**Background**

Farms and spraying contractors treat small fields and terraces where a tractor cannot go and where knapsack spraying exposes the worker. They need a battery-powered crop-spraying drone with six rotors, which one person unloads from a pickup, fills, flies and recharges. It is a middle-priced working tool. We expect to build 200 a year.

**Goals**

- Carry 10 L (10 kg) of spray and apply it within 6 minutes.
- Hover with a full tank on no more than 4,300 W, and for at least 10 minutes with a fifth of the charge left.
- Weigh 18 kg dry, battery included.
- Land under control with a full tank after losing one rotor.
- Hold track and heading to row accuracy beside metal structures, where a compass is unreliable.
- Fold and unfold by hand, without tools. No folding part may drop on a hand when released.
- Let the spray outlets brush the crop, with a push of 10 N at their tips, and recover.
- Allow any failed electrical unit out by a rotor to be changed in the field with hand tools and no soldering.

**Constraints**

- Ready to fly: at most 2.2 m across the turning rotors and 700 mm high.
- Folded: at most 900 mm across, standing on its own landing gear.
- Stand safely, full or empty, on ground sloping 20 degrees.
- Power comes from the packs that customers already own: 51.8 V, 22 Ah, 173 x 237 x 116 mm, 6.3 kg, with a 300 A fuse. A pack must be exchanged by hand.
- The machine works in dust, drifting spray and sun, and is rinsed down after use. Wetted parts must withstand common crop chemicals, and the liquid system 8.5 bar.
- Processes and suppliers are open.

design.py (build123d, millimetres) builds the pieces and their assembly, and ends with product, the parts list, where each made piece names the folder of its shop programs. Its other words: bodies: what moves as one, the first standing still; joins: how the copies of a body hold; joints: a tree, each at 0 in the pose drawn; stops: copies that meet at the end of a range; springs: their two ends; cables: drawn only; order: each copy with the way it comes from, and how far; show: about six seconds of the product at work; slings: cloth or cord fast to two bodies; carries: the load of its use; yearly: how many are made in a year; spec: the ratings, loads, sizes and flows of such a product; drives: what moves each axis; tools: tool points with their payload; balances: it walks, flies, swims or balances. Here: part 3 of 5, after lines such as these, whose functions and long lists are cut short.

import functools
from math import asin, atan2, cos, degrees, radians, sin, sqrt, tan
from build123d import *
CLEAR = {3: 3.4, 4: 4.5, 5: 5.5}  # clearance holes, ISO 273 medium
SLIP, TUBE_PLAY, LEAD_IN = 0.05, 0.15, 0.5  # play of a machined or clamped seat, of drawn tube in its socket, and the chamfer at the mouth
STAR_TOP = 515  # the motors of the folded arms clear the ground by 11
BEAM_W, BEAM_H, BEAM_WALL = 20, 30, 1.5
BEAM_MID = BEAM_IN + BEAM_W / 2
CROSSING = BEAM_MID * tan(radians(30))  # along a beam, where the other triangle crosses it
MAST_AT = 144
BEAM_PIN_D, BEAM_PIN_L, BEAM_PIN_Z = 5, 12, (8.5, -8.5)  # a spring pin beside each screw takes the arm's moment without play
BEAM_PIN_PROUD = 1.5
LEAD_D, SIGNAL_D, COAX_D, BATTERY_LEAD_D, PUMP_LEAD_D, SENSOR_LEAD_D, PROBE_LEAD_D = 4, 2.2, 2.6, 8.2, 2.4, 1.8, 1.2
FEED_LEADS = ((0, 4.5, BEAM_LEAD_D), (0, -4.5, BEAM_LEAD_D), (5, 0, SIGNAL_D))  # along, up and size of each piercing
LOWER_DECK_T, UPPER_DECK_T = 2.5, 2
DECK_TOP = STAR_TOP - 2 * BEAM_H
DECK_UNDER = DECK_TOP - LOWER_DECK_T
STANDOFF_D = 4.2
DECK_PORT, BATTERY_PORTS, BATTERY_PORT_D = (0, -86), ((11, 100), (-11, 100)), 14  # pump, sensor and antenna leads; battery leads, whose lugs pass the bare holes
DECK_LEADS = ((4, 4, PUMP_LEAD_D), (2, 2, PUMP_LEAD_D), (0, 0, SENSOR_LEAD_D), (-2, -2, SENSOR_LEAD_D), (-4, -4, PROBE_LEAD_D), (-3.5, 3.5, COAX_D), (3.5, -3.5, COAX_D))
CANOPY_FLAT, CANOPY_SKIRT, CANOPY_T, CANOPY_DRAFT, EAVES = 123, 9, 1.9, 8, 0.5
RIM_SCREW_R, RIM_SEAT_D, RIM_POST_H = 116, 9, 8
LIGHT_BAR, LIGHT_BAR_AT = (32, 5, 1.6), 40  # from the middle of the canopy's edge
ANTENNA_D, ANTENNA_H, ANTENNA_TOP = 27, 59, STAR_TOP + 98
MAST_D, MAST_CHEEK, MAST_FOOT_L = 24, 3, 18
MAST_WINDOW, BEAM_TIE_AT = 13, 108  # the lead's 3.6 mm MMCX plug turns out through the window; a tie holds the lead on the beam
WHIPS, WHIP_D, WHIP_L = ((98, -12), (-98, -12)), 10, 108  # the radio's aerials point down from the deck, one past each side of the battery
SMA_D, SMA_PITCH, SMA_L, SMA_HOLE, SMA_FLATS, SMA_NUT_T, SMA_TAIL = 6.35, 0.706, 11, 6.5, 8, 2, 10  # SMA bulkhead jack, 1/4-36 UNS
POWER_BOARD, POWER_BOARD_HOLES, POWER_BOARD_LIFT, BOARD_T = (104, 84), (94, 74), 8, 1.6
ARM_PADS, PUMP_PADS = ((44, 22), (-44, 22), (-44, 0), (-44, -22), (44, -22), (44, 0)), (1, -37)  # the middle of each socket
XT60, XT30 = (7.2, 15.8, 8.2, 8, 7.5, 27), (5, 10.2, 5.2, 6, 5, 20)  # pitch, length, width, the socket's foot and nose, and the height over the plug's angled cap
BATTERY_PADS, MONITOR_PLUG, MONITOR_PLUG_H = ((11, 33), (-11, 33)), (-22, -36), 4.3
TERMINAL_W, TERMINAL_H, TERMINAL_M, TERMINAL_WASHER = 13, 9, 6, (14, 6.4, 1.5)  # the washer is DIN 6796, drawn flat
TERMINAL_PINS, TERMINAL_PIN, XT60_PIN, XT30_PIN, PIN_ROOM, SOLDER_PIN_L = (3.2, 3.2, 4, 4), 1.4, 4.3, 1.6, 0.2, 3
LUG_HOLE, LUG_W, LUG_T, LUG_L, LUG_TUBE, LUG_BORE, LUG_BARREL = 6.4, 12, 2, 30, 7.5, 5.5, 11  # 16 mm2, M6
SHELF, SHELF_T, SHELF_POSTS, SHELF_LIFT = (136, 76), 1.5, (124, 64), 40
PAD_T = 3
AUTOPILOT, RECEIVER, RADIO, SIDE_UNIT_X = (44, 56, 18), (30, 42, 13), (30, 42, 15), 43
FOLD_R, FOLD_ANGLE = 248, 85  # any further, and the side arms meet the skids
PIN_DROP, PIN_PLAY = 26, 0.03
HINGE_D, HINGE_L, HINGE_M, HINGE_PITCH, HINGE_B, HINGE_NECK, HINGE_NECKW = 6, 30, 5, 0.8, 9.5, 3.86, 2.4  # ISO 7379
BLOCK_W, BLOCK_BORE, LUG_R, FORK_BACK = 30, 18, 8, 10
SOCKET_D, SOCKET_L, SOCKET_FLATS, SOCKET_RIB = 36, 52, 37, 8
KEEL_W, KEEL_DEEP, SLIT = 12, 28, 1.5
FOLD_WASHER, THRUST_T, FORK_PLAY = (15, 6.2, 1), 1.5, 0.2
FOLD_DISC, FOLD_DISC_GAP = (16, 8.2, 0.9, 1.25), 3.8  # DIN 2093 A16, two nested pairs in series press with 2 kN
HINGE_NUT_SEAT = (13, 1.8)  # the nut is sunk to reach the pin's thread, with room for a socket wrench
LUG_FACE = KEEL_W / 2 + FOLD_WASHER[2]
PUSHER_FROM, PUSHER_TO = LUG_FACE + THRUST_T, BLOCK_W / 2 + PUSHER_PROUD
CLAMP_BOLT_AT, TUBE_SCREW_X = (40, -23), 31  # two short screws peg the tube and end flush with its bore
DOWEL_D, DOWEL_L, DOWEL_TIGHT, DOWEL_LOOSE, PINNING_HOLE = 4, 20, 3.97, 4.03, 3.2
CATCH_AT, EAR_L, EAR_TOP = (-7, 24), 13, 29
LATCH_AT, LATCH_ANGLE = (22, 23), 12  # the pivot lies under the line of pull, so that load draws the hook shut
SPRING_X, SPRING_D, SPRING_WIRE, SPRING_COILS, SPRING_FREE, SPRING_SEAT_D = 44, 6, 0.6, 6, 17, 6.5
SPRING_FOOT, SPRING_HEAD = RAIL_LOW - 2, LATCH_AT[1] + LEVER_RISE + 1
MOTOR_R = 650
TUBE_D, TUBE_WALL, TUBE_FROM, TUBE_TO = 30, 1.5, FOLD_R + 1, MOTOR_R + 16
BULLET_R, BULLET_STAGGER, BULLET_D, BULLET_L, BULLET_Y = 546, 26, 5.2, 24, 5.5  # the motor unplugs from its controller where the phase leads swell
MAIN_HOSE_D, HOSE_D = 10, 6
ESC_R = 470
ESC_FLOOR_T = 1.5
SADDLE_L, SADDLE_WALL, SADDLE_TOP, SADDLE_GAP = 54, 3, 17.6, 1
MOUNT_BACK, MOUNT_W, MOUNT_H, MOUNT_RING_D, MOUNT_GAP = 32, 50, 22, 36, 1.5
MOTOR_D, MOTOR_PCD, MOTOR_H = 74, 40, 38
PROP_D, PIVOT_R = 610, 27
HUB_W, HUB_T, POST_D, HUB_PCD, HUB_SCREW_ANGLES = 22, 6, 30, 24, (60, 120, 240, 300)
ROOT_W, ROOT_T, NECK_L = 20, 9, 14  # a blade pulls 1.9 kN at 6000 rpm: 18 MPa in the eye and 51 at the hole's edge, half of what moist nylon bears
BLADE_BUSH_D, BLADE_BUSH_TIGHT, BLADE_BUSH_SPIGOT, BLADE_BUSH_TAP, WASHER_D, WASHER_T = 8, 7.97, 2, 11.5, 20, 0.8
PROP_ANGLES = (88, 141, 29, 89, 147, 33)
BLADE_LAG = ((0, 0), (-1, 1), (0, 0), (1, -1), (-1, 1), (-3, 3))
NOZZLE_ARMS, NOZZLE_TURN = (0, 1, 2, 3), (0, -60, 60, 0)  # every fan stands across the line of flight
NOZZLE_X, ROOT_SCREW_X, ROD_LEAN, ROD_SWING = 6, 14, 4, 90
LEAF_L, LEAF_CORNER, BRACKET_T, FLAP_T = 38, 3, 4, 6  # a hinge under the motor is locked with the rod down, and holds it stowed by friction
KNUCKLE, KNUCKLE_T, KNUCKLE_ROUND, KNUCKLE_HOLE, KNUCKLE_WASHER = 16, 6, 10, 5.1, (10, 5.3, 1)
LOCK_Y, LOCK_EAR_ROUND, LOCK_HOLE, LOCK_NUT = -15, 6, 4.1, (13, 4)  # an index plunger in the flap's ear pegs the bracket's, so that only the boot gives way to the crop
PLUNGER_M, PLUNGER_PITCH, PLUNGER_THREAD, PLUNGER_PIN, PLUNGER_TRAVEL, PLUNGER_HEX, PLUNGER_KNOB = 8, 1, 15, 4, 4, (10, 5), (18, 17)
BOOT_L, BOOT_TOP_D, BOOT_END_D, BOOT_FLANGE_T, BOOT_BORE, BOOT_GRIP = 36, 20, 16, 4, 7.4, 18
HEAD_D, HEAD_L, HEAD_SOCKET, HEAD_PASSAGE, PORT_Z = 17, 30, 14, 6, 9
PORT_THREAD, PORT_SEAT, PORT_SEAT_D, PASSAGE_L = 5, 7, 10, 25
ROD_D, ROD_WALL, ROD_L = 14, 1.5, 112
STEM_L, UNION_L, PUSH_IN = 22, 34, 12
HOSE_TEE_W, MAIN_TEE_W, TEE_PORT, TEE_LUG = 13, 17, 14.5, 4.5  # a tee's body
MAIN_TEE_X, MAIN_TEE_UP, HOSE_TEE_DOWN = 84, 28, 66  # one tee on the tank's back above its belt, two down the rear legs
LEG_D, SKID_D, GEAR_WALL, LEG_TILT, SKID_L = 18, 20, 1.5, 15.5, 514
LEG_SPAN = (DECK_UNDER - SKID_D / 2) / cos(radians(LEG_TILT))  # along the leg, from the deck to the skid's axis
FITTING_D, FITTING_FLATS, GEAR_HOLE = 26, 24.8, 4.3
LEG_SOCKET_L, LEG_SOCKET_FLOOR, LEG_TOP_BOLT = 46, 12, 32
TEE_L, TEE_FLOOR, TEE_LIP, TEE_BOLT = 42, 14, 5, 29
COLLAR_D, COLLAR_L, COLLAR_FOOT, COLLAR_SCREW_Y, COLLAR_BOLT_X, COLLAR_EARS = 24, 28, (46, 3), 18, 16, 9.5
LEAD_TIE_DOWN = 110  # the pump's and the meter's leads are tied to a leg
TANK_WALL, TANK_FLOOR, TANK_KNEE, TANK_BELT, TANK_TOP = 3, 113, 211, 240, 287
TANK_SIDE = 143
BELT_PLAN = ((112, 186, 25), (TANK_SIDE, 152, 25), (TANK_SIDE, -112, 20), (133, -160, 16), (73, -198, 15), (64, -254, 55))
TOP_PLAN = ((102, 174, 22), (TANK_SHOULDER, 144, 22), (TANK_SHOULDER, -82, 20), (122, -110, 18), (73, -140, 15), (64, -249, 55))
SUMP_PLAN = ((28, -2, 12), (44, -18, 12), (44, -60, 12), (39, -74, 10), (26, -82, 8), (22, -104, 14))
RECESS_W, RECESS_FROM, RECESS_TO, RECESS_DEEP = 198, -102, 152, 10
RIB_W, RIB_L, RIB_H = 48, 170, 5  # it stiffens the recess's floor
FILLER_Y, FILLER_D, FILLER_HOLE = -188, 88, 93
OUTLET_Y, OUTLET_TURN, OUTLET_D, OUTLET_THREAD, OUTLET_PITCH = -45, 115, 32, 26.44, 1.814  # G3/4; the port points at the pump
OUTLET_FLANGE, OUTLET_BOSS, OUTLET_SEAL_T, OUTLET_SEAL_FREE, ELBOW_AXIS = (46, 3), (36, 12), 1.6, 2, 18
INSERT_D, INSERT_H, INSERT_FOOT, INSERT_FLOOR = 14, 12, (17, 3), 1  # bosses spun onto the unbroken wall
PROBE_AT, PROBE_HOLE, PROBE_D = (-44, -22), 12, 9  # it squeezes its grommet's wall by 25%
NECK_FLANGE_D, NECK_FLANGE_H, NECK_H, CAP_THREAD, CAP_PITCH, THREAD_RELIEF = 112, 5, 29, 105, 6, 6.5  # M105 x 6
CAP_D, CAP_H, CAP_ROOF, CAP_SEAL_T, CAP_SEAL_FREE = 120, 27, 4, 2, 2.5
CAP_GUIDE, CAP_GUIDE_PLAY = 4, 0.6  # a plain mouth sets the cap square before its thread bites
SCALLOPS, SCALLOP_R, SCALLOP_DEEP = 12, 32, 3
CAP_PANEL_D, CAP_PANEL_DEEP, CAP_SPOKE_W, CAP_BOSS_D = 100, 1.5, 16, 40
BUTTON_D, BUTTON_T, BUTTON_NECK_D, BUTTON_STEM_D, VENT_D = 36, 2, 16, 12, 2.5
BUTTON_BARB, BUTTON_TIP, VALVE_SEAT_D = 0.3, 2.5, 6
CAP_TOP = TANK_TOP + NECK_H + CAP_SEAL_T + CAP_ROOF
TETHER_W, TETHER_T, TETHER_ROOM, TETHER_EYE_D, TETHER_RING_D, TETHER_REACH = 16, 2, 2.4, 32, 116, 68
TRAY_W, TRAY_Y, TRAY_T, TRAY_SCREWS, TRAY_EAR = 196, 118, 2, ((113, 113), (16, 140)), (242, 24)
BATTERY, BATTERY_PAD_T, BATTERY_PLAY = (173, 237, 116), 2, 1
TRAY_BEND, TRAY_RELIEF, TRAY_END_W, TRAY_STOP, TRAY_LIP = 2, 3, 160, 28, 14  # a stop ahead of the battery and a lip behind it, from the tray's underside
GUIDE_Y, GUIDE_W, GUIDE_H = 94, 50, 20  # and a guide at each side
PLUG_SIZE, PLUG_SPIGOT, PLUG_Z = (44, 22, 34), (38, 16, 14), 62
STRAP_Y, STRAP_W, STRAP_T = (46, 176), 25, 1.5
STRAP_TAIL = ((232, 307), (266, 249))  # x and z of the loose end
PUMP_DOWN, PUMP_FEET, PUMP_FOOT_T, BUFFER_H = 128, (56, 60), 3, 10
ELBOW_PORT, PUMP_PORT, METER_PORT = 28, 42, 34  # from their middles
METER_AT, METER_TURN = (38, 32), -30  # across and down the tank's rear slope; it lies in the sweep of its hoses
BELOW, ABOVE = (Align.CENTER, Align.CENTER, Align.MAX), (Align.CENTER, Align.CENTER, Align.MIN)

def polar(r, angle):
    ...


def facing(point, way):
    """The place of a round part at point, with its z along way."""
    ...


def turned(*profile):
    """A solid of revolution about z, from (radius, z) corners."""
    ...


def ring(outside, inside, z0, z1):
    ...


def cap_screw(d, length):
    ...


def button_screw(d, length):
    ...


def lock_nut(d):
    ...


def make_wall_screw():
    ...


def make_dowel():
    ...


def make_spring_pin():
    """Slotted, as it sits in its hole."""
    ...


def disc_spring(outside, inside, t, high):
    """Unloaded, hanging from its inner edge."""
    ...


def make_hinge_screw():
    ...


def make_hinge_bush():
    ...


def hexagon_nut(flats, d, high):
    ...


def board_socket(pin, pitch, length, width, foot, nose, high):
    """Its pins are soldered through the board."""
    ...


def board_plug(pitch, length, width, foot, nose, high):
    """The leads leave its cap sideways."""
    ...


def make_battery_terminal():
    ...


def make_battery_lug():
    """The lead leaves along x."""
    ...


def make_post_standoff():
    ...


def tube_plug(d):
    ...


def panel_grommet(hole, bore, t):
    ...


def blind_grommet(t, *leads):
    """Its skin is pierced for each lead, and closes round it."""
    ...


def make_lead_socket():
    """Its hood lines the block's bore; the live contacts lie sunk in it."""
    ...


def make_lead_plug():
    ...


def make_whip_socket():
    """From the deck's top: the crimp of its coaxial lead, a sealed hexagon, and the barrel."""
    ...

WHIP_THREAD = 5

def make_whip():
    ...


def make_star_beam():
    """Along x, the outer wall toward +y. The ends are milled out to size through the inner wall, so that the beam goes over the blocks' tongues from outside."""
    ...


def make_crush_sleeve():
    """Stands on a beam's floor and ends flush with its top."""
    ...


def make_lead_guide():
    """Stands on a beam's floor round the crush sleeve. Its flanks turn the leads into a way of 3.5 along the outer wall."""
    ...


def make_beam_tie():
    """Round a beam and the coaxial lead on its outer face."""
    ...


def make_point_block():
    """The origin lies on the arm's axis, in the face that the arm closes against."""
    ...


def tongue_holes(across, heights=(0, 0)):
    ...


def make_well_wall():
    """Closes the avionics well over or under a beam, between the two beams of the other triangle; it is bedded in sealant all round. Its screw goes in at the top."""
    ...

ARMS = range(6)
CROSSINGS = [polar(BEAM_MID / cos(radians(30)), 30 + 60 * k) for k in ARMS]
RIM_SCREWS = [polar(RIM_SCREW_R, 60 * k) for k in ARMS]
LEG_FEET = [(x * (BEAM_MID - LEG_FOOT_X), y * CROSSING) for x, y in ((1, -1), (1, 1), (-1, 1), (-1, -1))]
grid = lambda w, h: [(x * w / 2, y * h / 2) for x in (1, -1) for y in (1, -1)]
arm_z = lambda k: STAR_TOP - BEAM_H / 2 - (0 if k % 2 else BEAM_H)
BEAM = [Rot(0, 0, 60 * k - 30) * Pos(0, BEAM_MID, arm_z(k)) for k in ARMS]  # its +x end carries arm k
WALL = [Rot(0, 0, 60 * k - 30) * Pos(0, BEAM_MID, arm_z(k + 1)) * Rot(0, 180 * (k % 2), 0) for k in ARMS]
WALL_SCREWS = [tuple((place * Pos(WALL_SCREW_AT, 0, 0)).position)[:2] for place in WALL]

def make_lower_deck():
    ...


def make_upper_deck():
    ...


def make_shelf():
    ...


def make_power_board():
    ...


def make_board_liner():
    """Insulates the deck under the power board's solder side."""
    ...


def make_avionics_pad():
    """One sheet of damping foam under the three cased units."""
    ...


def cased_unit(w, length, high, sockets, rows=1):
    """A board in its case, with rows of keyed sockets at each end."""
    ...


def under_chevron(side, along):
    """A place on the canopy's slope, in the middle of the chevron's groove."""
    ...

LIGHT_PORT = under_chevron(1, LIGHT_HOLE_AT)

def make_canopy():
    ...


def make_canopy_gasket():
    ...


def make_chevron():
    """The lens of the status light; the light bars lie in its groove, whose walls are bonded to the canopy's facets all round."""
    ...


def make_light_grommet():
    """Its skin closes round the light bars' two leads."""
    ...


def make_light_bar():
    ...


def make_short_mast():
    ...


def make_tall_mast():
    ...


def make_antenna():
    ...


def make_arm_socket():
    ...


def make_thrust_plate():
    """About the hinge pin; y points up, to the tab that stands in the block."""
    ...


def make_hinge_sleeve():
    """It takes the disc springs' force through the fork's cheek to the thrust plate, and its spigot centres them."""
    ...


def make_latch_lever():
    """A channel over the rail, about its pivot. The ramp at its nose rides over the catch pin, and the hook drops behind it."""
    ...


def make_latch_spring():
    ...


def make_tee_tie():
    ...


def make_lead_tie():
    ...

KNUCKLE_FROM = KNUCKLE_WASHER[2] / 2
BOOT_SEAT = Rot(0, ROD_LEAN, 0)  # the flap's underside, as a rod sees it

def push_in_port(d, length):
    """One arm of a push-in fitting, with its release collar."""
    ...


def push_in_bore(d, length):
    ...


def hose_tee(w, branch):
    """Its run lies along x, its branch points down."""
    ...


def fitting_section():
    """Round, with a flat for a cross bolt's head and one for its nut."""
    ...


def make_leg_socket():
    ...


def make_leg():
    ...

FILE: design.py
TEE_PROFILE = (
    (0, -TEE_LIP), (FITTING_D / 2, -TEE_LIP), (FITTING_D / 2, TEE_L - 1.5), (FITTING_D / 2 - 1.5, TEE_L),
    ((LEG_D + TUBE_PLAY) / 2 + LEAD_IN, TEE_L), ((LEG_D + TUBE_PLAY) / 2, TEE_L - LEAD_IN), ((LEG_D + TUBE_PLAY) / 2, TEE_FLOOR), (0, TEE_FLOOR),
)


def make_skid_tee():
    """From the skid's axis: two cheeks reach round the skid, which lies on the ground between them."""
    with BuildPart() as tee:
        add(turned(*TEE_PROFILE))
        with Locations(Plane.XZ):
            Hole((SKID_D + TUBE_PLAY) / 2)
        extrude(fitting_section(), amount=TEE_L, both=True, mode=Mode.INTERSECT)
        with Locations(*[facing((0, 0, z), (1, 0, 0)) for z in (0, TEE_BOLT)]):
            Hole(GEAR_HOLE / 2)
    return tee.part


def make_skid():
    with BuildPart() as skid:
        with BuildSketch(Plane.XZ):
            Circle(SKID_D / 2)
            Circle(SKID_D / 2 - GEAR_WALL, mode=Mode.SUBTRACT)
        extrude(amount=SKID_L / 2, both=True)
        with Locations(*[facing((0, y, 0), (1, 0, 0)) for y in (CROSSING, -CROSSING)]):
            Hole(GEAR_HOLE / 2)
    return skid.part


COLLAR_REACH = (BEAM_MID + (DECK_UNDER - TANK_BELT) * tan(radians(LEG_TILT)) - TANK_SIDE) * cos(radians(LEG_TILT)) - INSERT_H
COLLAR_DOWN = (DECK_UNDER - TANK_BELT) / cos(radians(LEG_TILT)) - 30


def collar_section():
    with BuildSketch() as section:
        Circle(COLLAR_D / 2)
        Rectangle(COLLAR_REACH, 6, align=(Align.MAX, Align.CENTER))
        with Locations((COLLAR_FOOT[1] / 2 - COLLAR_REACH, 0)):
            Rectangle(COLLAR_FOOT[1], COLLAR_FOOT[0])
        Rectangle(COLLAR_BOLT_X + 5, COLLAR_EARS, align=(Align.MIN, Align.CENTER))
        fillet(section.vertices(), 1)
        Circle(LEG_D / 2, mode=Mode.SUBTRACT)
    return section.sketch


def make_tank_collar():
    with BuildPart() as collar:
        extrude(collar_section(), amount=COLLAR_L / 2, both=True)
        Box(2 * COLLAR_D, SLIT, COLLAR_L, align=(Align.MIN, Align.CENTER, Align.CENTER), mode=Mode.SUBTRACT)
        with Locations(*[facing((0, y, 0), (1, 0, 0)) for y in (COLLAR_SCREW_Y, -COLLAR_SCREW_Y)], facing((COLLAR_BOLT_X, 0, 0), (0, 1, 0))):
            Hole(CLEAR[4] / 2)
    return collar.part


LEGS = [Rot(0, 0, turn) * Pos(BEAM_MID, y, DECK_UNDER) * Rot(0, -LEG_TILT, 0) for turn in (0, 180) for y in (-CROSSING, CROSSING)]
SKIDS = [leg * Pos(0, CROSSING, -LEG_SPAN) for leg in LEGS[::2]]
COLLARS = [leg * Pos(0, 0, -COLLAR_DOWN) for leg in LEGS]

# ---- Tank, where it hangs


def tank_plan(half, z, inset):
    """One level of the tank, set in by inset."""
    corners = [*half, *[(-x, y, r) for x, y, r in reversed(half)]]
    points, radii = [], []
    for before, (x, y, r), after in zip(corners[-1:] + corners, corners, corners[1:] + corners[:1]):
        a, b = (Vector(x, y) - Vector(*before[:2])).normalized(), (Vector(*after[:2]) - Vector(x, y)).normalized()
        moved = Vector(x, y) + Vector(a.Y + b.Y, -a.X - b.X) * (inset / (1 + a.dot(b)))
        points.append((moved.X, moved.Y))
        radii.append(r - inset if a.cross(b).Z < 0 else r + inset)
    with BuildSketch(Plane.XY.offset(z)) as level:
        with BuildLine():
            FilletPolyline(*points, radius=radii, close=True)
        make_face()
    return level.sketch.face()


def level_edges(part, z):
    return part.edges().filter_by(lambda e: abs((e @ 0).Z - z) + abs((e @ 1).Z - z) < 0.01)


@functools.cache
def tank_body(wall=0.0):
    """The outside of the tank, or with wall, the room in it."""
    levels = ((SUMP_PLAN, TANK_FLOOR + wall, 0.35 * wall), (BELT_PLAN, TANK_KNEE + 0.5 * wall, 1 + wall), (BELT_PLAN, TANK_BELT - 0.25 * wall, wall), (TOP_PLAN, TANK_TOP - wall, 0.65 * wall))
    grow, floor = wall * tan(radians(22.5)), TANK_TOP - RECESS_DEEP - wall
    with BuildPart(mode=Mode.PRIVATE) as recess:
        for z, out in ((floor, grow - RECESS_DEEP), (TANK_TOP + 2 - wall, grow + 2)):
            with BuildSketch(Plane.XY.offset(z)):
                with Locations((0, (RECESS_FROM + RECESS_TO) / 2)):
                    RectangleRounded(RECESS_W + 2 * out, RECESS_TO - RECESS_FROM + 2 * out, 24 + out)
        loft()
        with BuildSketch(Plane.XY.offset(floor)):
            with Locations((0, (RECESS_FROM + RECESS_TO) / 2)):
                SlotOverall(RIB_L - 2 * grow, RIB_W - 2 * grow, rotation=90)
        extrude(amount=RIB_H, taper=45, mode=Mode.SUBTRACT)
        for z, radius in ((floor, 7 + wall), (floor + RIB_H, 7 - wall)):
            fillet(level_edges(recess, z), radius)
    with BuildPart() as body:
        loft([tank_plan(*level) for level in levels], ruled=True)
        add(recess.part, mode=Mode.SUBTRACT)
        for _, z, _ in levels:
            fillet(level_edges(body, z), 7 - wall)
    return body.part


_rear = Vector(0, SUMP_PLAN[0][1] - BELT_PLAN[0][1] + 1, TANK_FLOOR - TANK_KNEE).normalized()
SLOPE = Plane((0, BELT_PLAN[0][1] - 1, TANK_KNEE), (1, 0, 0), Vector(1, 0, 0).cross(_rear)).location  # y runs down the tank's rear slope, z stands out of it
TRAY_SCREW_AT = [(side * x, y) for x, y in zip(*TRAY_SCREWS) for side in (1, -1)]
COLLAR_INSERTS = [collar * facing((-COLLAR_REACH - INSERT_H, y, 0), (1, 0, 0)) for collar in COLLARS for y in (COLLAR_SCREW_Y, -COLLAR_SCREW_Y)]
TRAY_INSERTS = [Pos(x, y, TANK_TOP) for x, y in TRAY_SCREW_AT]
PUMP_INSERTS = [SLOPE * Pos(x, PUMP_DOWN + y, 0) for x, y in grid(*PUMP_FEET)]
METER_INSERT = SLOPE * Pos(*METER_AT, 0)
_back = Vector(0, TOP_PLAN[0][1] - BELT_PLAN[0][1], TANK_TOP - TANK_BELT) / (TANK_TOP - TANK_BELT)
TEE_INSERT = Plane(Vector(MAIN_TEE_X, BELT_PLAN[0][1], TANK_BELT) + _back * MAIN_TEE_UP, (1, 0, 0), _back.cross(Vector(1, 0, 0))).location
INSERTS = COLLAR_INSERTS + TRAY_INSERTS + PUMP_INSERTS + [METER_INSERT, TEE_INSERT]
PROBE = Pos(*PROBE_AT, TANK_TOP - RECESS_DEEP)
OUTLET = Pos(0, OUTLET_Y, TANK_FLOOR) * Rot(0, 0, OUTLET_TURN) * Rot(180, 0, 0)  # z points down, x along the elbow's port
FILLER = Pos(0, FILLER_Y, TANK_TOP)


def make_tank():
    with BuildPart() as tank:
        add(tank_body())
        add(tank_body(TANK_WALL), mode=Mode.SUBTRACT)
        for d, place in ((PROBE_HOLE, PROBE), (OUTLET_D, OUTLET), (FILLER_HOLE, FILLER)):
            with Locations(place):
                Cylinder(d / 2, 4 * TANK_WALL, mode=Mode.SUBTRACT)
    return tank.part


def make_tank_insert():
    """A spin-weld boss of the tank's own plastic; the stainless nut that is moulded into it is drawn in one with it"""
    foot, t = INSERT_FOOT
    return turned((0, 0), (foot / 2, 0), (foot / 2, t), (INSERT_D / 2, t + 2), (INSERT_D / 2, INSERT_H), (2, INSERT_H), (2, INSERT_FLOOR), (0, INSERT_FLOOR))


THREAD_ROOT = CAP_THREAD / 2 - 0.65 * CAP_PITCH
NECK_PROFILE = (
    (FILLER_D / 2, -TANK_WALL), (FILLER_HOLE / 2 - 0.1, -TANK_WALL), (FILLER_HOLE / 2 - 0.1, 0), (CAP_THREAD / 2, 0), (CAP_THREAD / 2, TETHER_ROOM), (NECK_FLANGE_D / 2, TETHER_ROOM),
    (NECK_FLANGE_D / 2, NECK_FLANGE_H), (THREAD_ROOT, NECK_FLANGE_H), (THREAD_ROOT, NECK_FLANGE_H + THREAD_RELIEF), (CAP_THREAD / 2, NECK_FLANGE_H + THREAD_RELIEF),
    (CAP_THREAD / 2, NECK_H - 2), (CAP_THREAD / 2 - 2, NECK_H), (FILLER_D / 2 + 2, NECK_H), (FILLER_D / 2 + 2, NECK_H - 2), (FILLER_D / 2, NECK_H - 2),
)


def make_filler_neck():
    return turned(*NECK_PROFILE)


def make_filler_screen():
    """A mesh basket that hangs in the neck by its rim."""
    r = FILLER_D / 2
    with BuildPart() as screen:
        add(turned((r + 1.8, 1.5), (r + 1.8, 0), (r - 0.5, 0), (r - 6, -60), (0, -60), (0, -59), (r - 7, -59), (r - 1.5, 1.5)))
        with PolarLocations(22, 8):
            Hole(6)
    return screen.part

CAP_PROFILE = (
    (BUTTON_STEM_D / 2, 0), (CAP_D / 2 - 2, 0), (CAP_D / 2, -2), (CAP_D / 2, -CAP_H), ((CAP_THREAD + CAP_GUIDE_PLAY) / 2, -CAP_H), ((CAP_THREAD + CAP_GUIDE_PLAY) / 2, CAP_GUIDE - CAP_H - CAP_GUIDE_PLAY / 2),
    (CAP_THREAD / 2, CAP_GUIDE - CAP_H), (CAP_THREAD / 2, -CAP_ROOF - THREAD_RELIEF), (CAP_THREAD / 2 + 0.5, -CAP_ROOF - THREAD_RELIEF), (CAP_THREAD / 2 + 0.5, -CAP_ROOF), (BUTTON_STEM_D / 2, -CAP_ROOF),
)


def cap_panels():
    with BuildSketch() as panels:
        Circle(CAP_PANEL_D / 2)
        Circle(CAP_BOSS_D / 2, mode=Mode.SUBTRACT)
        with PolarLocations(CAP_D / 4, 3, start_angle=10):
            Rectangle(CAP_D / 2, CAP_SPOKE_W, mode=Mode.SUBTRACT)
        fillet(panels.vertices(), 3.2)
    return panels.sketch


def make_tank_cap():
    """From its top face."""
    with BuildPart() as cap:
        add(turned(*CAP_PROFILE))
        with PolarLocations(CAP_D / 2 + SCALLOP_R - SCALLOP_DEEP, SCALLOPS, start_angle=180 / SCALLOPS):
            Cylinder(SCALLOP_R, CAP_H, align=BELOW, mode=Mode.SUBTRACT)
        extrude(cap_panels(), amount=-CAP_PANEL_DEEP, mode=Mode.SUBTRACT)
    return cap.part


def make_cap_seal():
    return ring(CAP_THREAD + 1.08, FILLER_D + 2, 0, CAP_SEAL_FREE)


BUTTON_PROFILE = (
    (VALVE_SEAT_D / 2, -CAP_ROOF - BUTTON_TIP), (BUTTON_STEM_D / 2 - 0.5, -CAP_ROOF - BUTTON_TIP), (BUTTON_STEM_D / 2 + BUTTON_BARB, -CAP_ROOF - 0.6), (BUTTON_STEM_D / 2 + BUTTON_BARB, -CAP_ROOF - 0.1),
    (BUTTON_STEM_D / 2 + 0.04, -CAP_ROOF - 0.1), (BUTTON_STEM_D / 2 + 0.04, 0), (BUTTON_NECK_D / 2, 0), (BUTTON_NECK_D / 2, TETHER_ROOM),
    (BUTTON_D / 2, TETHER_ROOM), (BUTTON_D / 2, TETHER_ROOM + BUTTON_T), (VENT_D / 2, TETHER_ROOM + BUTTON_T), (VENT_D / 2, 0), (VALVE_SEAT_D / 2, 0),
)


def make_vent_button():
    """Lets air into the tank, and keeps the tether's eye, in which the cap turns."""
    return turned(*BUTTON_PROFILE)


def make_vent_valve():
    """A duckbill: air goes in, and nothing slops out."""
    r = VALVE_SEAT_D / 2 + 0.3
    return turned((1.5, 0), (r, 0), (r, -6), (0.8, -12), (0, -12), (0, -11), (1.5, -6))


TETHER_LOOP_R = (CAP_TOP - TANK_TOP - TETHER_T) / 2
TETHER_EYES = ((TETHER_EYE_D, BUTTON_NECK_D + 0.6), (TETHER_RING_D, CAP_THREAD - 0.6))


def make_cap_tether():
    """From the cap's top: an eye under the vent button, a loop over the edge, and a ring that is stretched onto the foot of the neck."""
    t, r = TETHER_T, TETHER_LOOP_R
    with BuildPart() as tether:
        with BuildSketch(Plane.YZ):
            with Locations((-TETHER_REACH / 2, -r)):
                SlotCenterToCenter(TETHER_REACH, 2 * (r + t))
                SlotCenterToCenter(TETHER_REACH, 2 * r, mode=Mode.SUBTRACT)
            split(bisect_by=Plane.YZ, keep=Keep.BOTTOM)
        extrude(amount=TETHER_W / 2, both=True)
        for (outside, inside), z in zip(TETHER_EYES, (0, -2 * r - t)):
            with Locations((0, 0, z)):
                Cylinder(outside / 2, t, align=ABOVE)
                Cylinder(inside / 2, t, align=ABOVE, mode=Mode.SUBTRACT)
    return tether.part


def make_tether_tie():
    """Round the tether, where it leaves the neck's ring."""
    with BuildPart() as tie:
        with BuildSketch(Plane.XZ):
            RectangleRounded(TETHER_W + 2, TETHER_T + 2, 1)
            Rectangle(TETHER_W, TETHER_T, mode=Mode.SUBTRACT)
        extrude(amount=1.25, both=True)
        with Locations((-TETHER_W / 2 - 0.5, 0, 0)):
            Box(4, 4.5, 4, align=(Align.MAX, Align.CENTER, Align.CENTER))
            Box(16, 2.5, 1, align=(Align.MAX, Align.CENTER, Align.CENTER))
    return tie.part


def make_probe_grommet():
    r = PROBE_HOLE / 2
    return turned((4, 2), (r + 2, 2), (r + 2, 0), (r, 0), (r, -TANK_WALL), (r + 0.6, -TANK_WALL), (r - 0.5, -TANK_WALL - 2), (4, -TANK_WALL - 2))


def make_level_probe():
    return turned((0, 8), (3, 8), (3, 5), (8, 5), (8, 2), (PROBE_D / 2, 2), (PROBE_D / 2, -5), (PROBE_D / 2 + 0.5, -5), (3.8, -10), (3.8, -140), (0, -140))


def make_outlet_flange():
    """Spun into the sump's hole. Like the elbow and its strainer, it is drawn with z out of the tank."""
    (flange, t), (boss, high), spigot = OUTLET_FLANGE, OUTLET_BOSS, OUTLET_D / 2 - 0.1
    return turned((OUTLET_THREAD / 2, -TANK_WALL), (spigot, -TANK_WALL), (spigot, 0), (flange / 2, 0), (flange / 2, t), (boss / 2, t + 2), (boss / 2, high), (OUTLET_THREAD / 2, high))


ELBOW_STUB, STRAINER_D, STRAINER_L = 13, 20, 28


def make_outlet_elbow():
    """From its sealing face: a G3/4 stub with its hexagon, and a swivelling push-in port for the 10 mm suction hose toward +x."""
    with BuildPart() as elbow:
        add(turned((0, -ELBOW_STUB), (OUTLET_THREAD / 2, -ELBOW_STUB), (OUTLET_THREAD / 2, 0), (OUTLET_BOSS[0] / 2, 0), (OUTLET_BOSS[0] / 2, 2), (9, 2), (9, ELBOW_AXIS + 9), (0, ELBOW_AXIS + 9)))
        with BuildSketch():
            RegularPolygon(15, 6, major_radius=False)
        extrude(amount=8)
        with Locations(facing((0, 0, ELBOW_AXIS), (1, 0, 0))):
            add(push_in_port(MAIN_HOSE_D, ELBOW_PORT))
            add(push_in_bore(MAIN_HOSE_D, ELBOW_PORT), mode=Mode.SUBTRACT)
        with Locations((0, 0, ELBOW_AXIS + 4)):
            Cylinder(6, 2 * ELBOW_PORT, align=BELOW, mode=Mode.SUBTRACT)
    return elbow.part


def make_outlet_filter():
    """A slotted finger on the elbow's stub: it comes out with the elbow, for cleaning."""
    r = STRAINER_D / 2
    with BuildPart() as strainer:
        add(turned((r - 1.5, 0), (r, 0), (r, -STRAINER_L), (0, -STRAINER_L), (0, 1.5 - STRAINER_L), (r - 1.5, 1.5 - STRAINER_L)))
        with Locations((0, 0, -STRAINER_L / 2)):
            with PolarLocations(r, 12):
                Box(6, 1, STRAINER_L - 5, mode=Mode.SUBTRACT)
    return strainer.part


def make_pump_buffer():
    return turned((0, -10), (2, -10), (2, 0), (5, 0), (5, BUFFER_H), (2, BUFFER_H), (2, BUFFER_H + 10), (0, BUFFER_H + 10))


PUMP_AXIS_Z = 27


def make_pump_body():
    """Foot, diaphragm head with its two ports, crankcase and driver; the motor's bell turns at +x."""
    with BuildPart() as pump:
        with BuildSketch():
            RectangleRounded(PUMP_FEET[0] + 12, PUMP_FEET[1] + 12, 6)
            with Locations(*grid(*PUMP_FEET)):
                Circle(CLEAR[4] / 2, mode=Mode.SUBTRACT)
        extrude(amount=PUMP_FOOT_T)
        with BuildSketch(Plane.YZ.offset(-46)):
            with Locations((0, PUMP_AXIS_Z - 1)):
                RectangleRounded(46, 48, 8)
        extrude(amount=30)
        with Locations(facing((-16, 0, PUMP_AXIS_Z), (1, 0, 0))):
            add(turned((0, 0), (21, 0), (21, 30), (17, 34), (17, 38), (0, 38)))
        with Locations((0, 0, PUMP_FOOT_T)):
            Box(30, 30, 10, align=ABOVE)
        with Locations(*[facing((-36, 0, PUMP_AXIS_Z), (0, way, 0)) for way in (1, -1)]):
            add(push_in_port(MAIN_HOSE_D, PUMP_PORT))
            with Locations((0, 0, PUMP_PORT)):
                Cylinder(MAIN_HOSE_D / 2, PUSH_IN, align=BELOW, mode=Mode.SUBTRACT)
        with Locations(facing((22, 0, PUMP_AXIS_Z), (1, 0, 0))):
            Cylinder(2.52, 12, align=BELOW, mode=Mode.SUBTRACT)
    return pump.part


def make_pump_rotor():
    with BuildPart() as bell:
        add(turned((0, -12), (2.5, -12), (2.5, 0), (6, 0), (6, 0.5), (18, 0.5), (18, 22), (15, 25), (0, 25)))
        with Locations((0, 0, 25)):
            with PolarLocations(10, 5):
                Cylinder(2.5, 6, mode=Mode.SUBTRACT)
    return bell.part


def make_flow_meter():
    """A turbine meter on a foot, with a push-in port at each side."""
    with BuildPart() as meter:
        with BuildSketch():
            with Locations((0, -14)):
                SlotCenterToCenter(28, 12, rotation=90)
            Circle(CLEAR[4] / 2, mode=Mode.SUBTRACT)
        extrude(amount=3)
        with Locations((0, -26, 0)):
            Cylinder(16, 22, align=ABOVE)
        for shape, mode in ((push_in_port, Mode.ADD), (push_in_bore, Mode.SUBTRACT)):
            with Locations(*[facing((0, -26, 11), (side, 0, 0)) for side in (1, -1)]):
                add(shape(MAIN_HOSE_D, METER_PORT), mode=mode)
    return meter.part


TRAY_Z = TANK_TOP + INSERT_H
BATTERY_Z = TRAY_Z + TRAY_T + BATTERY_PAD_T
STRAP_X = BATTERY[0] / 2 + STRAP_T / 2


TRAY_FLAT = [size / 2 + BATTERY_PLAY - TRAY_BEND for size in BATTERY[:2]]  # from the middle to where the bends begin
# Each flange: where its bend begins, the way it faces, its width and its height
TRAY_FLANGES = (
    ((0, -TRAY_FLAT[1]), -90, TRAY_END_W, TRAY_STOP), ((0, TRAY_FLAT[1]), 90, TRAY_END_W, TRAY_LIP),
    ((TRAY_FLAT[0], GUIDE_Y - TRAY_Y), 0, GUIDE_W, GUIDE_H), ((-TRAY_FLAT[0], GUIDE_Y - TRAY_Y), 180, GUIDE_W, GUIDE_H),
)


def tray_floor():
    with BuildSketch() as floor:
        RectangleRounded(TRAY_W, 2 * TRAY_FLAT[1], 3)
        with Locations(*[(0, y - TRAY_Y) for y in TRAY_SCREWS[1]]):
            RectangleRounded(*TRAY_EAR, 8)
        fillet([v for v in floor.vertices() if abs(abs(v.X) - TRAY_W / 2) < 0.01 and abs(v.Y) < TRAY_FLAT[1] - 8], 3)
        for side in (1, -1):
            with Locations((side * TRAY_W / 2, GUIDE_Y - TRAY_Y)):
                Rectangle(TRAY_W - 2 * TRAY_FLAT[0], GUIDE_W + 2 * TRAY_RELIEF, mode=Mode.SUBTRACT)
            with Locations((side * 42, 0)):
                with GridLocations(0, 16, 1, 12):
                    SlotOverall(66, 8, rotation=side * 25, mode=Mode.SUBTRACT)
        with Locations(*[(x, y - TRAY_Y) for x, y in TRAY_SCREW_AT]):
            Circle(CLEAR[4] / 2, mode=Mode.SUBTRACT)
        with Locations(*[(side * STRAP_X, y - TRAY_Y) for y in STRAP_Y for side in (1, -1)]):
            SlotOverall(STRAP_W + 6, 4, rotation=90, mode=Mode.SUBTRACT)
    return floor.sketch


def make_battery_tray():
    outer = TRAY_BEND + TRAY_T
    with BuildPart() as tray:
        extrude(tray_floor(), amount=TRAY_T)
        for root, angle, width, high in TRAY_FLANGES:
            with BuildSketch(Plane((*root, outer), (*polar(1, angle), 0), (*polar(1, angle - 90), 0))):
                Circle(outer)
                Circle(TRAY_BEND, mode=Mode.SUBTRACT)
                Rectangle(outer, outer, align=(Align.MIN, Align.MAX), mode=Mode.INTERSECT)
                with Locations((TRAY_BEND, 0)):
                    Rectangle(TRAY_T, high - outer, align=(Align.MIN, Align.MIN))
            extrude(amount=width / 2, both=True)
    return tray.part


def make_battery_pad():
    with BuildPart() as pad:
        with BuildSketch():
            RectangleRounded(BATTERY[0] - 10, BATTERY[1] - 6, 8)
        extrude(amount=BATTERY_PAD_T)
    return pad.part


BATTERY_SOCKET = Pos(0, BATTERY[1] / 2, PLUG_Z) * Rot(-90, 0, 0)  # on its rear face, where a hand reaches it


def make_battery():
    with BuildPart() as pack:
        Box(*BATTERY, align=ABOVE)
        fillet(pack.edges().filter_by(Axis.Y), 6)
        with Locations(BATTERY_SOCKET):  # its half of the anti-spark plug
            Box(*PLUG_SPIGOT, align=ABOVE)
    return pack.part


def make_battery_plug():
    with BuildPart() as plug:
        with BuildSketch():
            RectangleRounded(*PLUG_SIZE[:2], 3)
        extrude(amount=PLUG_SIZE[2])
        Box(PLUG_SPIGOT[0], PLUG_SPIGOT[1] - 0.06, PLUG_SPIGOT[2], align=ABOVE, mode=Mode.SUBTRACT)
    return plug.part


def battery_strap(tail):
    """Over the battery and under the tray; the origin lies under the tray."""
    high = BATTERY_Z + BATTERY[2] - TRAY_Z
    with BuildPart() as strap:
        with BuildSketch(Plane.XZ):
            for grow, mode in ((STRAP_T, Mode.ADD), (0, Mode.SUBTRACT)):
                with BuildSketch(mode=mode) as loop:
                    with Locations((0, high / 2)):
                        Rectangle(BATTERY[0] + 2 * grow, high + 2 * grow)
                    fillet(loop.vertices().group_by(Axis.Y)[-1], 6 + grow)
            if tail:
                with BuildLine():
                    FilletPolyline((STRAP_X + 0.6, 60), (STRAP_X + 0.6, 12), *[(x, z - TRAY_Z) for x, z in STRAP_TAIL], radius=12)
                    offset(amount=STRAP_T / 2, side=Side.BOTH)
                make_face()
        extrude(amount=STRAP_W / 2, both=True)
        with Locations((0, 0, high + STRAP_T)):
            Box(10, STRAP_W + 6, 3, align=ABOVE)
    return strap.part


# ---- Places

ARM = [Rot(0, 0, 60 * k) * Pos(0, 0, arm_z(k)) for k in ARMS]
FOLD = [arm * Pos(FOLD_R, 0, 0) for arm in ARM]
LATCH = [fold * Pos(LATCH_AT[0], 0, LATCH_AT[1]) for fold in FOLD]
ESC = [arm * Pos(ESC_R, 0, 0) for arm in ARM]
ESC_CASE = [esc * Pos(0, 0, SADDLE_TOP + ESC_FLOOR_T) for esc in ESC]
MOUNT = [arm * Pos(MOTOR_R, 0, 0) for arm in ARM]
MOTOR = [mount * Pos(0, 0, MOUNT_H) for mount in MOUNT]
ROTOR = [motor * Rot(0, 0, PROP_ANGLES[k] - 60 * k) for k, motor in enumerate(MOTOR)]
HUB = [rotor * Pos(0, 0, MOTOR_H) for rotor in ROTOR]
PIVOT = [[hub * Rot(0, 0, 180 * n) * Pos(PIVOT_R, 0, HUB_T) for n in (0, 1)] for hub in HUB]
BLADE = [[pivot * Pos(0, 0, WASHER_T + ROOT_T / 2) * Rot(0, 0, lag) for pivot, lag in zip(PIVOT[k], BLADE_LAG[k])] for k in ARMS]
ROD_PIVOT = [MOUNT[k] * Pos(NOZZLE_X, 0, -MOUNT_H - BRACKET_T - KNUCKLE / 2) for k in NOZZLE_ARMS]
BOOT = [pivot * Pos(0, 0, -KNUCKLE / 2 - FLAP_T) * BOOT_SEAT.inverse() for pivot in ROD_PIVOT]
ROD_HEAD = [boot * Pos(0, 0, -BOOT_L) for boot in BOOT]
PORT = [head * facing((-PORT_SEAT, 0, -PORT_Z), (-1, 0, 0)) for head in ROD_HEAD]
NOZZLE = [head * Pos(0, 0, HEAD_SOCKET - HEAD_L - ROD_L) * Rot(0, 0, turn) for head, turn in zip(ROD_HEAD, NOZZLE_TURN)]
MAST_BEAMS = ((BEAM[3], 1), (BEAM[4], -1))  # and the end that the mast stands on
MASTS = [beam * Pos(end * MAST_AT, 0, 0) for beam, end in MAST_BEAMS]
PUMP = SLOPE * Pos(0, PUMP_DOWN, INSERT_H + BUFFER_H)
PUMP_SHAFT = PUMP * facing((22, 0, PUMP_AXIS_Z), (1, 0, 0))
METER = METER_INSERT * Pos(0, 0, INSERT_H) * Rot(0, 0, METER_TURN)
CAP = Pos(0, FILLER_Y, CAP_TOP)
ELBOW = OUTLET * Pos(0, 0, OUTLET_BOSS[1] + OUTLET_SEAL_T)
BOARD_Z, SHELF_Z = DECK_TOP - LOWER_DECK_T + POWER_BOARD_LIFT, DECK_TOP + SHELF_LIFT
UNIT_Z = SHELF_Z + SHELF_T + PAD_T
PLUG = Pos(0, TRAY_Y, BATTERY_Z) * BATTERY_SOCKET
TEE_TIES = [leg * Rot(0, 0, turn) * Pos(0, 0, -HOSE_TEE_DOWN) for leg, turn in ((LEGS[1], -60), (LEGS[2], -120))]
MAIN_TEE = TEE_INSERT * Pos(0, MAIN_TEE_W / 2 + TEE_LUG, INSERT_H + MAIN_TEE_W / 2) * Rot(90, 0, 0)
TEES = [tie * Pos(0, (LEG_D + HOSE_TEE_W) / 2, 0) for tie in TEE_TIES]
FLIP, PLUS_X, MINUS_X, PLUS_Y, MINUS_Y = Rot(180, 0, 0), Rot(0, 90, 0), Rot(0, -90, 0), Rot(-90, 0, 0), Rot(90, 0, 0)  # where a screw's head faces
BOOT_BUSHES = [boot * BOOT_SEAT * FLIP * Pos(x, 0, 0) for boot in BOOT for x in (ROOT_SCREW_X, -ROOT_SCREW_X)]
ROD_AXLE = [pivot * PLUS_X for pivot in ROD_PIVOT]
KNUCKLE_FACE = KNUCKLE_FROM + KNUCKLE_T
KNUCKLE_STACK = KNUCKLE_FACE + KNUCKLE_WASHER[2]
LOCK = [pivot * Pos(-PLUNGER_THREAD, LOCK_Y, 0) * MINUS_X for pivot in ROD_PIVOT]
HINGE = [fold * Pos(0, 0, -PIN_DROP) * PLUS_Y for fold in FOLD]  # z runs along the pin, toward its head
PAD_Z = BOARD_Z + BOARD_T
ARM_SOCKETS = [Pos(x, y, PAD_Z) * Rot(0, 0, 90) for x, y in ARM_PADS]
PUMP_SOCKET = Pos(*PUMP_PADS, PAD_Z)
LUGS = [Pos(x, y, PAD_Z + TERMINAL_H) * Rot(0, 0, 90) for x, y in BATTERY_PADS]
BULLETS = [(BULLET_R + (0 if y else BULLET_STAGGER), y, sqrt(((TUBE_D + BULLET_D) / 2) ** 2 - y**2)) for y in (-BULLET_Y, 0, BULLET_Y)]  # on the tube, the middle one staggered so that it lies beside neither of the others
LIGHT_BARS = [Pos(0, 0, STAR_TOP) * under_chevron(side, LIGHT_BAR_AT) for side in (1, -1)]
LIGHT_FEED = Pos(0, 0, STAR_TOP) * LIGHT_PORT
FEEDS = [beam * Pos(0, -BEAM_W / 2, 0) * MINUS_Y for beam in BEAM]
GEAR_BOLTS = [leg * Pos(0, 0, z) for leg in LEGS for z in (-LEG_TOP_BOLT, TEE_BOLT - LEG_SPAN, -LEG_SPAN)]


def copies(piece, *places):
    return [place * piece for place in places]


def on(frames, *places):
    return [frame * place for frame in frames for place in places]


def at(points, z):
    return [Pos(x, y, z) for x, y in points]


if __name__ == "__main__":
    assembly = Compound(children=[
        *copies(make_star_beam(), *BEAM),  # Star beam
        *copies(make_crush_sleeve(), *on(BEAM, *at([(CROSSING, 0), (-CROSSING, 0)], BEAM_WALL - BEAM_H / 2))),  # Crush sleeve
        *copies(make_lead_guide(), *on(BEAM, Pos(CROSSING, 0, BEAM_WALL - BEAM_H / 2))),  # Lead guide
        *copies(blind_grommet(BEAM_WALL, *FEED_LEADS), *FEEDS),  # Beam grommet
        *copies(make_point_block(), *FOLD),  # Point block
        *copies(cap_screw(4, 8), *on(FOLD, *tongue_holes(BEAM_W))),  # Beam screw
        *copies(make_spring_pin(), *on(FOLD, *tongue_holes(BEAM_W + BEAM_PIN_PROUD, BEAM_PIN_Z))),  # Beam pin
        *copies(make_dowel(), *on(FOLD, Pos(CATCH_AT[0], -DOWEL_L / 2, CATCH_AT[1]) * PLUS_Y)),  # Catch pin
        *copies(make_lead_socket(), *on(FOLD, PLUS_X)),  # Lead socket
        *copies(make_lead_plug(), *on(FOLD, PLUS_X)),  # Lead plug
        *copies(make_well_wall(), *WALL),  # Well wall
        *copies(make_wall_screw(), *[Pos(x, y, DECK_UNDER) * FLIP if k % 2 else Pos(x, y, STAR_TOP + UPPER_DECK_T) for k, (x, y) in enumerate(WALL_SCREWS)]),  # Wall screw
        Pos(0, 0, DECK_UNDER) * make_lower_deck(),  # Lower deck-1
        Pos(0, 0, STAR_TOP) * make_upper_deck(),  # Upper deck-1
        *copies(cap_screw(5, 75), *at(CROSSINGS, STAR_TOP + UPPER_DECK_T)),  # Crossing bolt
        *copies(lock_nut(5), *on(at(CROSSINGS[1::3], DECK_UNDER), FLIP)),  # Crossing nut
        Pos(*DECK_PORT, DECK_TOP) * blind_grommet(LOWER_DECK_T, *DECK_LEADS),  # Deck grommet-1
        *copies(panel_grommet(BATTERY_PORT_D, BATTERY_LEAD_D, LOWER_DECK_T), *at(BATTERY_PORTS, DECK_TOP)),  # Battery grommet
        *copies(make_whip_socket(), *at(WHIPS, DECK_TOP)),  # Whip socket
        *copies(hexagon_nut(SMA_FLATS, SMA_D, SMA_NUT_T), *at(WHIPS, DECK_UNDER - SMA_NUT_T)),  # Whip nut
        *copies(make_whip(), *at(WHIPS, DECK_TOP - SMA_L + WHIP_THREAD)),  # Whip antenna
        *copies(ring(STANDOFF_D, 3, 0, POWER_BOARD_LIFT), *at(grid(*POWER_BOARD_HOLES), DECK_UNDER)),  # Board standoff
        Pos(0, 0, DECK_TOP) * make_board_liner(),  # Board liner-1
        Pos(0, 0, BOARD_Z) * make_power_board(),  # Power board-1
        *copies(board_socket(XT60_PIN, *XT60), *ARM_SOCKETS),  # Board socket
        *copies(board_plug(*XT60), *ARM_SOCKETS),  # Board plug
        PUMP_SOCKET * board_socket(XT30_PIN, *XT30),  # Pump socket-1
        PUMP_SOCKET * board_plug(*XT30),  # Pump plug-1
        *copies(make_battery_terminal(), *at(BATTERY_PADS, PAD_Z)),  # Battery terminal
        *copies(make_battery_lug(), *LUGS),  # Battery lug
        *copies(ring(*TERMINAL_WASHER[:2], 0, TERMINAL_WASHER[2]), *on(LUGS, Pos(0, 0, LUG_T))),  # Terminal washer
        *copies(cap_screw(TERMINAL_M, 10), *on(LUGS, Pos(0, 0, LUG_T + TERMINAL_WASHER[2]))),  # Terminal screw
        *copies(button_screw(3, 8), *at(grid(*POWER_BOARD_HOLES), PAD_Z)),  # Board screw
        *copies(make_post_standoff(), *at(grid(*SHELF_POSTS), DECK_TOP)),  # Shelf post
        *copies(button_screw(3, 8), *on(at(grid(*SHELF_POSTS), DECK_UNDER), FLIP), *at(grid(*SHELF_POSTS), SHELF_Z + SHELF_T)),  # Shelf screw
        Pos(0, 0, SHELF_Z) * make_shelf(),  # Shelf-1
        Pos(0, 0, SHELF_Z + SHELF_T) * make_avionics_pad(),  # Avionics pad-1
        Pos(0, 0, UNIT_Z) * cased_unit(*AUTOPILOT, 5, rows=2),  # Flight controller-1
        Pos(-SIDE_UNIT_X, 0, UNIT_Z) * cased_unit(*RECEIVER, 2),  # RTK receiver-1
        Pos(SIDE_UNIT_X, 0, UNIT_Z) * cased_unit(*RADIO, 2),  # Radio-1
        *copies(ring(STANDOFF_D, 3, 0, RIM_POST_H), *at(RIM_SCREWS, STAR_TOP)),  # Rim standoff
        Pos(0, 0, STAR_TOP) * make_canopy_gasket(),  # Canopy gasket-1
        Pos(0, 0, STAR_TOP) * make_canopy(),  # Canopy-1
        *copies(ring(7, 3.2, 0, 0.5), *at(RIM_SCREWS, STAR_TOP + RIM_POST_H + CANOPY_T)),  # Rim washer
        *copies(button_screw(3, 8), *at(RIM_SCREWS, STAR_TOP + RIM_POST_H + CANOPY_T + 0.5)),  # Rim screw
        LIGHT_FEED * make_light_grommet(),  # Light grommet-1
        *copies(make_light_bar(), *LIGHT_BARS),  # Light bar
        Pos(0, 0, STAR_TOP) * make_chevron(),  # Chevron-1
        MASTS[0] * make_short_mast(),  # Short mast-1
        MASTS[1] * make_tall_mast(),  # Tall mast-1
        *copies(cap_screw(4, 35), *on(MASTS, Pos(0, BEAM_W / 2 + MAST_CHEEK, 0) * PLUS_Y)),  # Mast bolt
        *copies(lock_nut(4), *on(MASTS, Pos(0, -BEAM_W / 2 - MAST_CHEEK, 0) * MINUS_Y)),  # Mast nut
        *copies(make_antenna(), *at([tuple(mast.position)[:2] for mast in MASTS], ANTENNA_TOP - ANTENNA_H)),  # Antenna
        *copies(make_beam_tie(), *[beam * Pos(end * BEAM_TIE_AT, 0, 0) for beam, end in MAST_BEAMS]),  # Beam tie
        *copies(make_leg_socket(), *LEGS),  # Leg socket
        *copies(cap_screw(5, 16), *at(LEG_FEET, DECK_TOP)),  # Leg socket screw
        *copies(make_leg(), *on(LEGS, Pos(0, 0, -LEG_SOCKET_FLOOR))),  # Leg
        *copies(make_skid_tee(), *on(LEGS, Pos(0, 0, -LEG_SPAN))),  # Skid tee
        *copies(make_skid(), *SKIDS),  # Skid
        *copies(tube_plug(SKID_D), *on(SKIDS, Pos(0, SKID_L / 2, 0) * PLUS_Y, Pos(0, -SKID_L / 2, 0) * MINUS_Y)),  # Skid plug
        *copies(button_screw(4, 35), *on(GEAR_BOLTS, Pos(-FITTING_FLATS / 2, 0, 0) * MINUS_X)),  # Gear bolt
        *copies(lock_nut(4), *on(GEAR_BOLTS, Pos(FITTING_FLATS / 2, 0, 0) * PLUS_X)),  # Gear nut
        *copies(make_tank_collar(), *COLLARS),  # Tank collar
        *copies(cap_screw(4, 16), *on(COLLARS, Pos(COLLAR_BOLT_X, COLLAR_EARS / 2, 0) * PLUS_Y)),  # Collar bolt

        *copies(lock_nut(4), *on(COLLARS, Pos(COLLAR_BOLT_X, -COLLAR_EARS / 2, 0) * MINUS_Y * Rot(0, 0, 30))),  # Collar nut
        *copies(cap_screw(4, 12), *on(COLLAR_INSERTS, Pos(0, 0, INSERT_H + COLLAR_FOOT[1]))),  # Tank screw
        Location() * make_tank(),  # Tank-1
        *copies(make_tank_insert(), *INSERTS),  # Tank insert
        FILLER * make_filler_neck(),  # Filler neck-1
        FILLER * Pos(0, 0, NECK_H - 2) * make_filler_screen(),  # Filler screen-1
        CAP * make_tank_cap(),  # Tank cap-1
        CAP * Pos(0, 0, -CAP_ROOF - CAP_SEAL_FREE) * make_cap_seal(),  # Cap seal-1
        CAP * make_vent_button(),  # Vent button-1
        CAP * make_vent_valve(),  # Vent valve-1
        CAP * make_cap_tether(),  # Cap tether-1
        FILLER * Pos(0, 2 - TETHER_REACH, TETHER_T / 2) * make_tether_tie(),  # Tether tie-1
        PROBE * make_probe_grommet(),  # Probe grommet-1
        PROBE * make_level_probe(),  # Level probe-1
        OUTLET * make_outlet_flange(),  # Outlet flange-1
        OUTLET * Pos(0, 0, OUTLET_BOSS[1]) * ring(OUTLET_BOSS[0] - 1, OUTLET_THREAD + 0.2, 0, OUTLET_SEAL_FREE),  # Outlet seal-1
        ELBOW * make_outlet_elbow(),  # Outlet elbow-1
        ELBOW * Pos(0, 0, -ELBOW_STUB) * make_outlet_filter(),  # Outlet filter-1
        *copies(make_pump_buffer(), *on(PUMP_INSERTS, Pos(0, 0, INSERT_H))),  # Pump buffer
        PUMP * make_pump_body(),  # Pump body-1
        PUMP_SHAFT * make_pump_rotor(),  # Pump rotor-1
        *copies(lock_nut(4), *on([PUMP], *at(grid(*PUMP_FEET), PUMP_FOOT_T))),  # Pump nut
        METER * make_flow_meter(),  # Flow meter-1
        METER * Pos(0, 0, 3) * cap_screw(4, 12),  # Meter screw-1
        MAIN_TEE * hose_tee(MAIN_TEE_W, MAIN_HOSE_D),  # Main tee-1
        *copies(hose_tee(HOSE_TEE_W, HOSE_D), *TEES),  # Hose tee
        TEE_INSERT * Pos(0, 0, INSERT_H + 3) * cap_screw(4, 12),  # Tee screw-1
        *copies(make_tee_tie(), *on(TEE_TIES, Plane((0, 0, -12), (0, 0, 1), (0, 1, 0)).location)),  # Tee tie
        LEGS[3] * Plane((0, 0, -LEAD_TIE_DOWN), (0, 0, 1), (0, 1, 0)).location * make_lead_tie(),  # Lead tie-1
        Pos(0, TRAY_Y, TRAY_Z) * make_battery_tray(),  # Battery tray-1
        *copies(button_screw(4, 10), *at(TRAY_SCREW_AT, TRAY_Z + TRAY_T)),  # Tray screw
        Pos(0, TRAY_Y, TRAY_Z + TRAY_T) * make_battery_pad(),  # Battery pad-1
        Pos(0, TRAY_Y, BATTERY_Z) * make_battery(),  # Battery-1
        PLUG * make_battery_plug(),  # Battery plug-1
        Pos(0, STRAP_Y[0], TRAY_Z) * battery_strap(tail=True),  # Long strap-1
        Pos(0, STRAP_Y[1], TRAY_Z) * battery_strap(tail=False),  # Short strap-1
        *copies(make_hinge_screw(), *on(HINGE, Pos(0, 0, PUSHER_TO + FOLD_DISC_GAP - HINGE_L))),  # Hinge pin
        *copies(disc_spring(*FOLD_DISC), *on(HINGE, *[Pos(0, 0, PUSHER_TO + FOLD_DISC_GAP / 2) * side * Pos(0, 0, FOLD_DISC[3] + n * FOLD_DISC[2]) for side, n in ((FLIP, 1), (FLIP, 0), (Location(), 0), (Location(), 1))])),  # Hinge spring
        *copies(make_hinge_sleeve(), *on(HINGE, Pos(0, 0, PUSHER_FROM))),  # Hinge sleeve
        *copies(make_thrust_plate(), *on(HINGE, Pos(0, 0, PUSHER_FROM) * FLIP)),  # Thrust plate
        *copies(lock_nut(5), *on(HINGE, Pos(0, 0, HINGE_NUT_SEAT[1] - BLOCK_W / 2) * FLIP)),  # Hinge nut
        *copies(ring(*FOLD_WASHER[:2], 0, FOLD_WASHER[2]), *on(HINGE, Pos(0, 0, KEEL_W / 2), Pos(0, 0, -LUG_FACE))),  # Fold washer
        *copies(make_hinge_bush(), *HINGE),  # Hinge bush
        *copies(make_arm_socket(), *FOLD),  # Arm socket
        *copies(cap_screw(4, 20), *on(FOLD, Pos(CLAMP_BOLT_AT[0], KEEL_W / 2, CLAMP_BOLT_AT[1]) * PLUS_Y)),  # Clamp bolt
        *copies(lock_nut(4), *on(FOLD, Pos(CLAMP_BOLT_AT[0], -KEEL_W / 2, CLAMP_BOLT_AT[1]) * MINUS_Y)),  # Clamp nut
        *copies(button_screw(3, 5), *on(FOLD, Pos(TUBE_SCREW_X, SOCKET_FLATS / 2, 0) * PLUS_Y, Pos(TUBE_SCREW_X, -SOCKET_FLATS / 2, 0) * MINUS_Y)),  # Tube screw
        *copies(make_latch_lever(), *LATCH),  # Latch lever
        *copies(make_dowel(), *on(LATCH, Pos(0, -DOWEL_L / 2, 0) * PLUS_Y)),  # Latch pin
        *copies(make_latch_spring(), *on(FOLD, Pos(SPRING_X, 0, SPRING_FOOT))),  # Latch spring
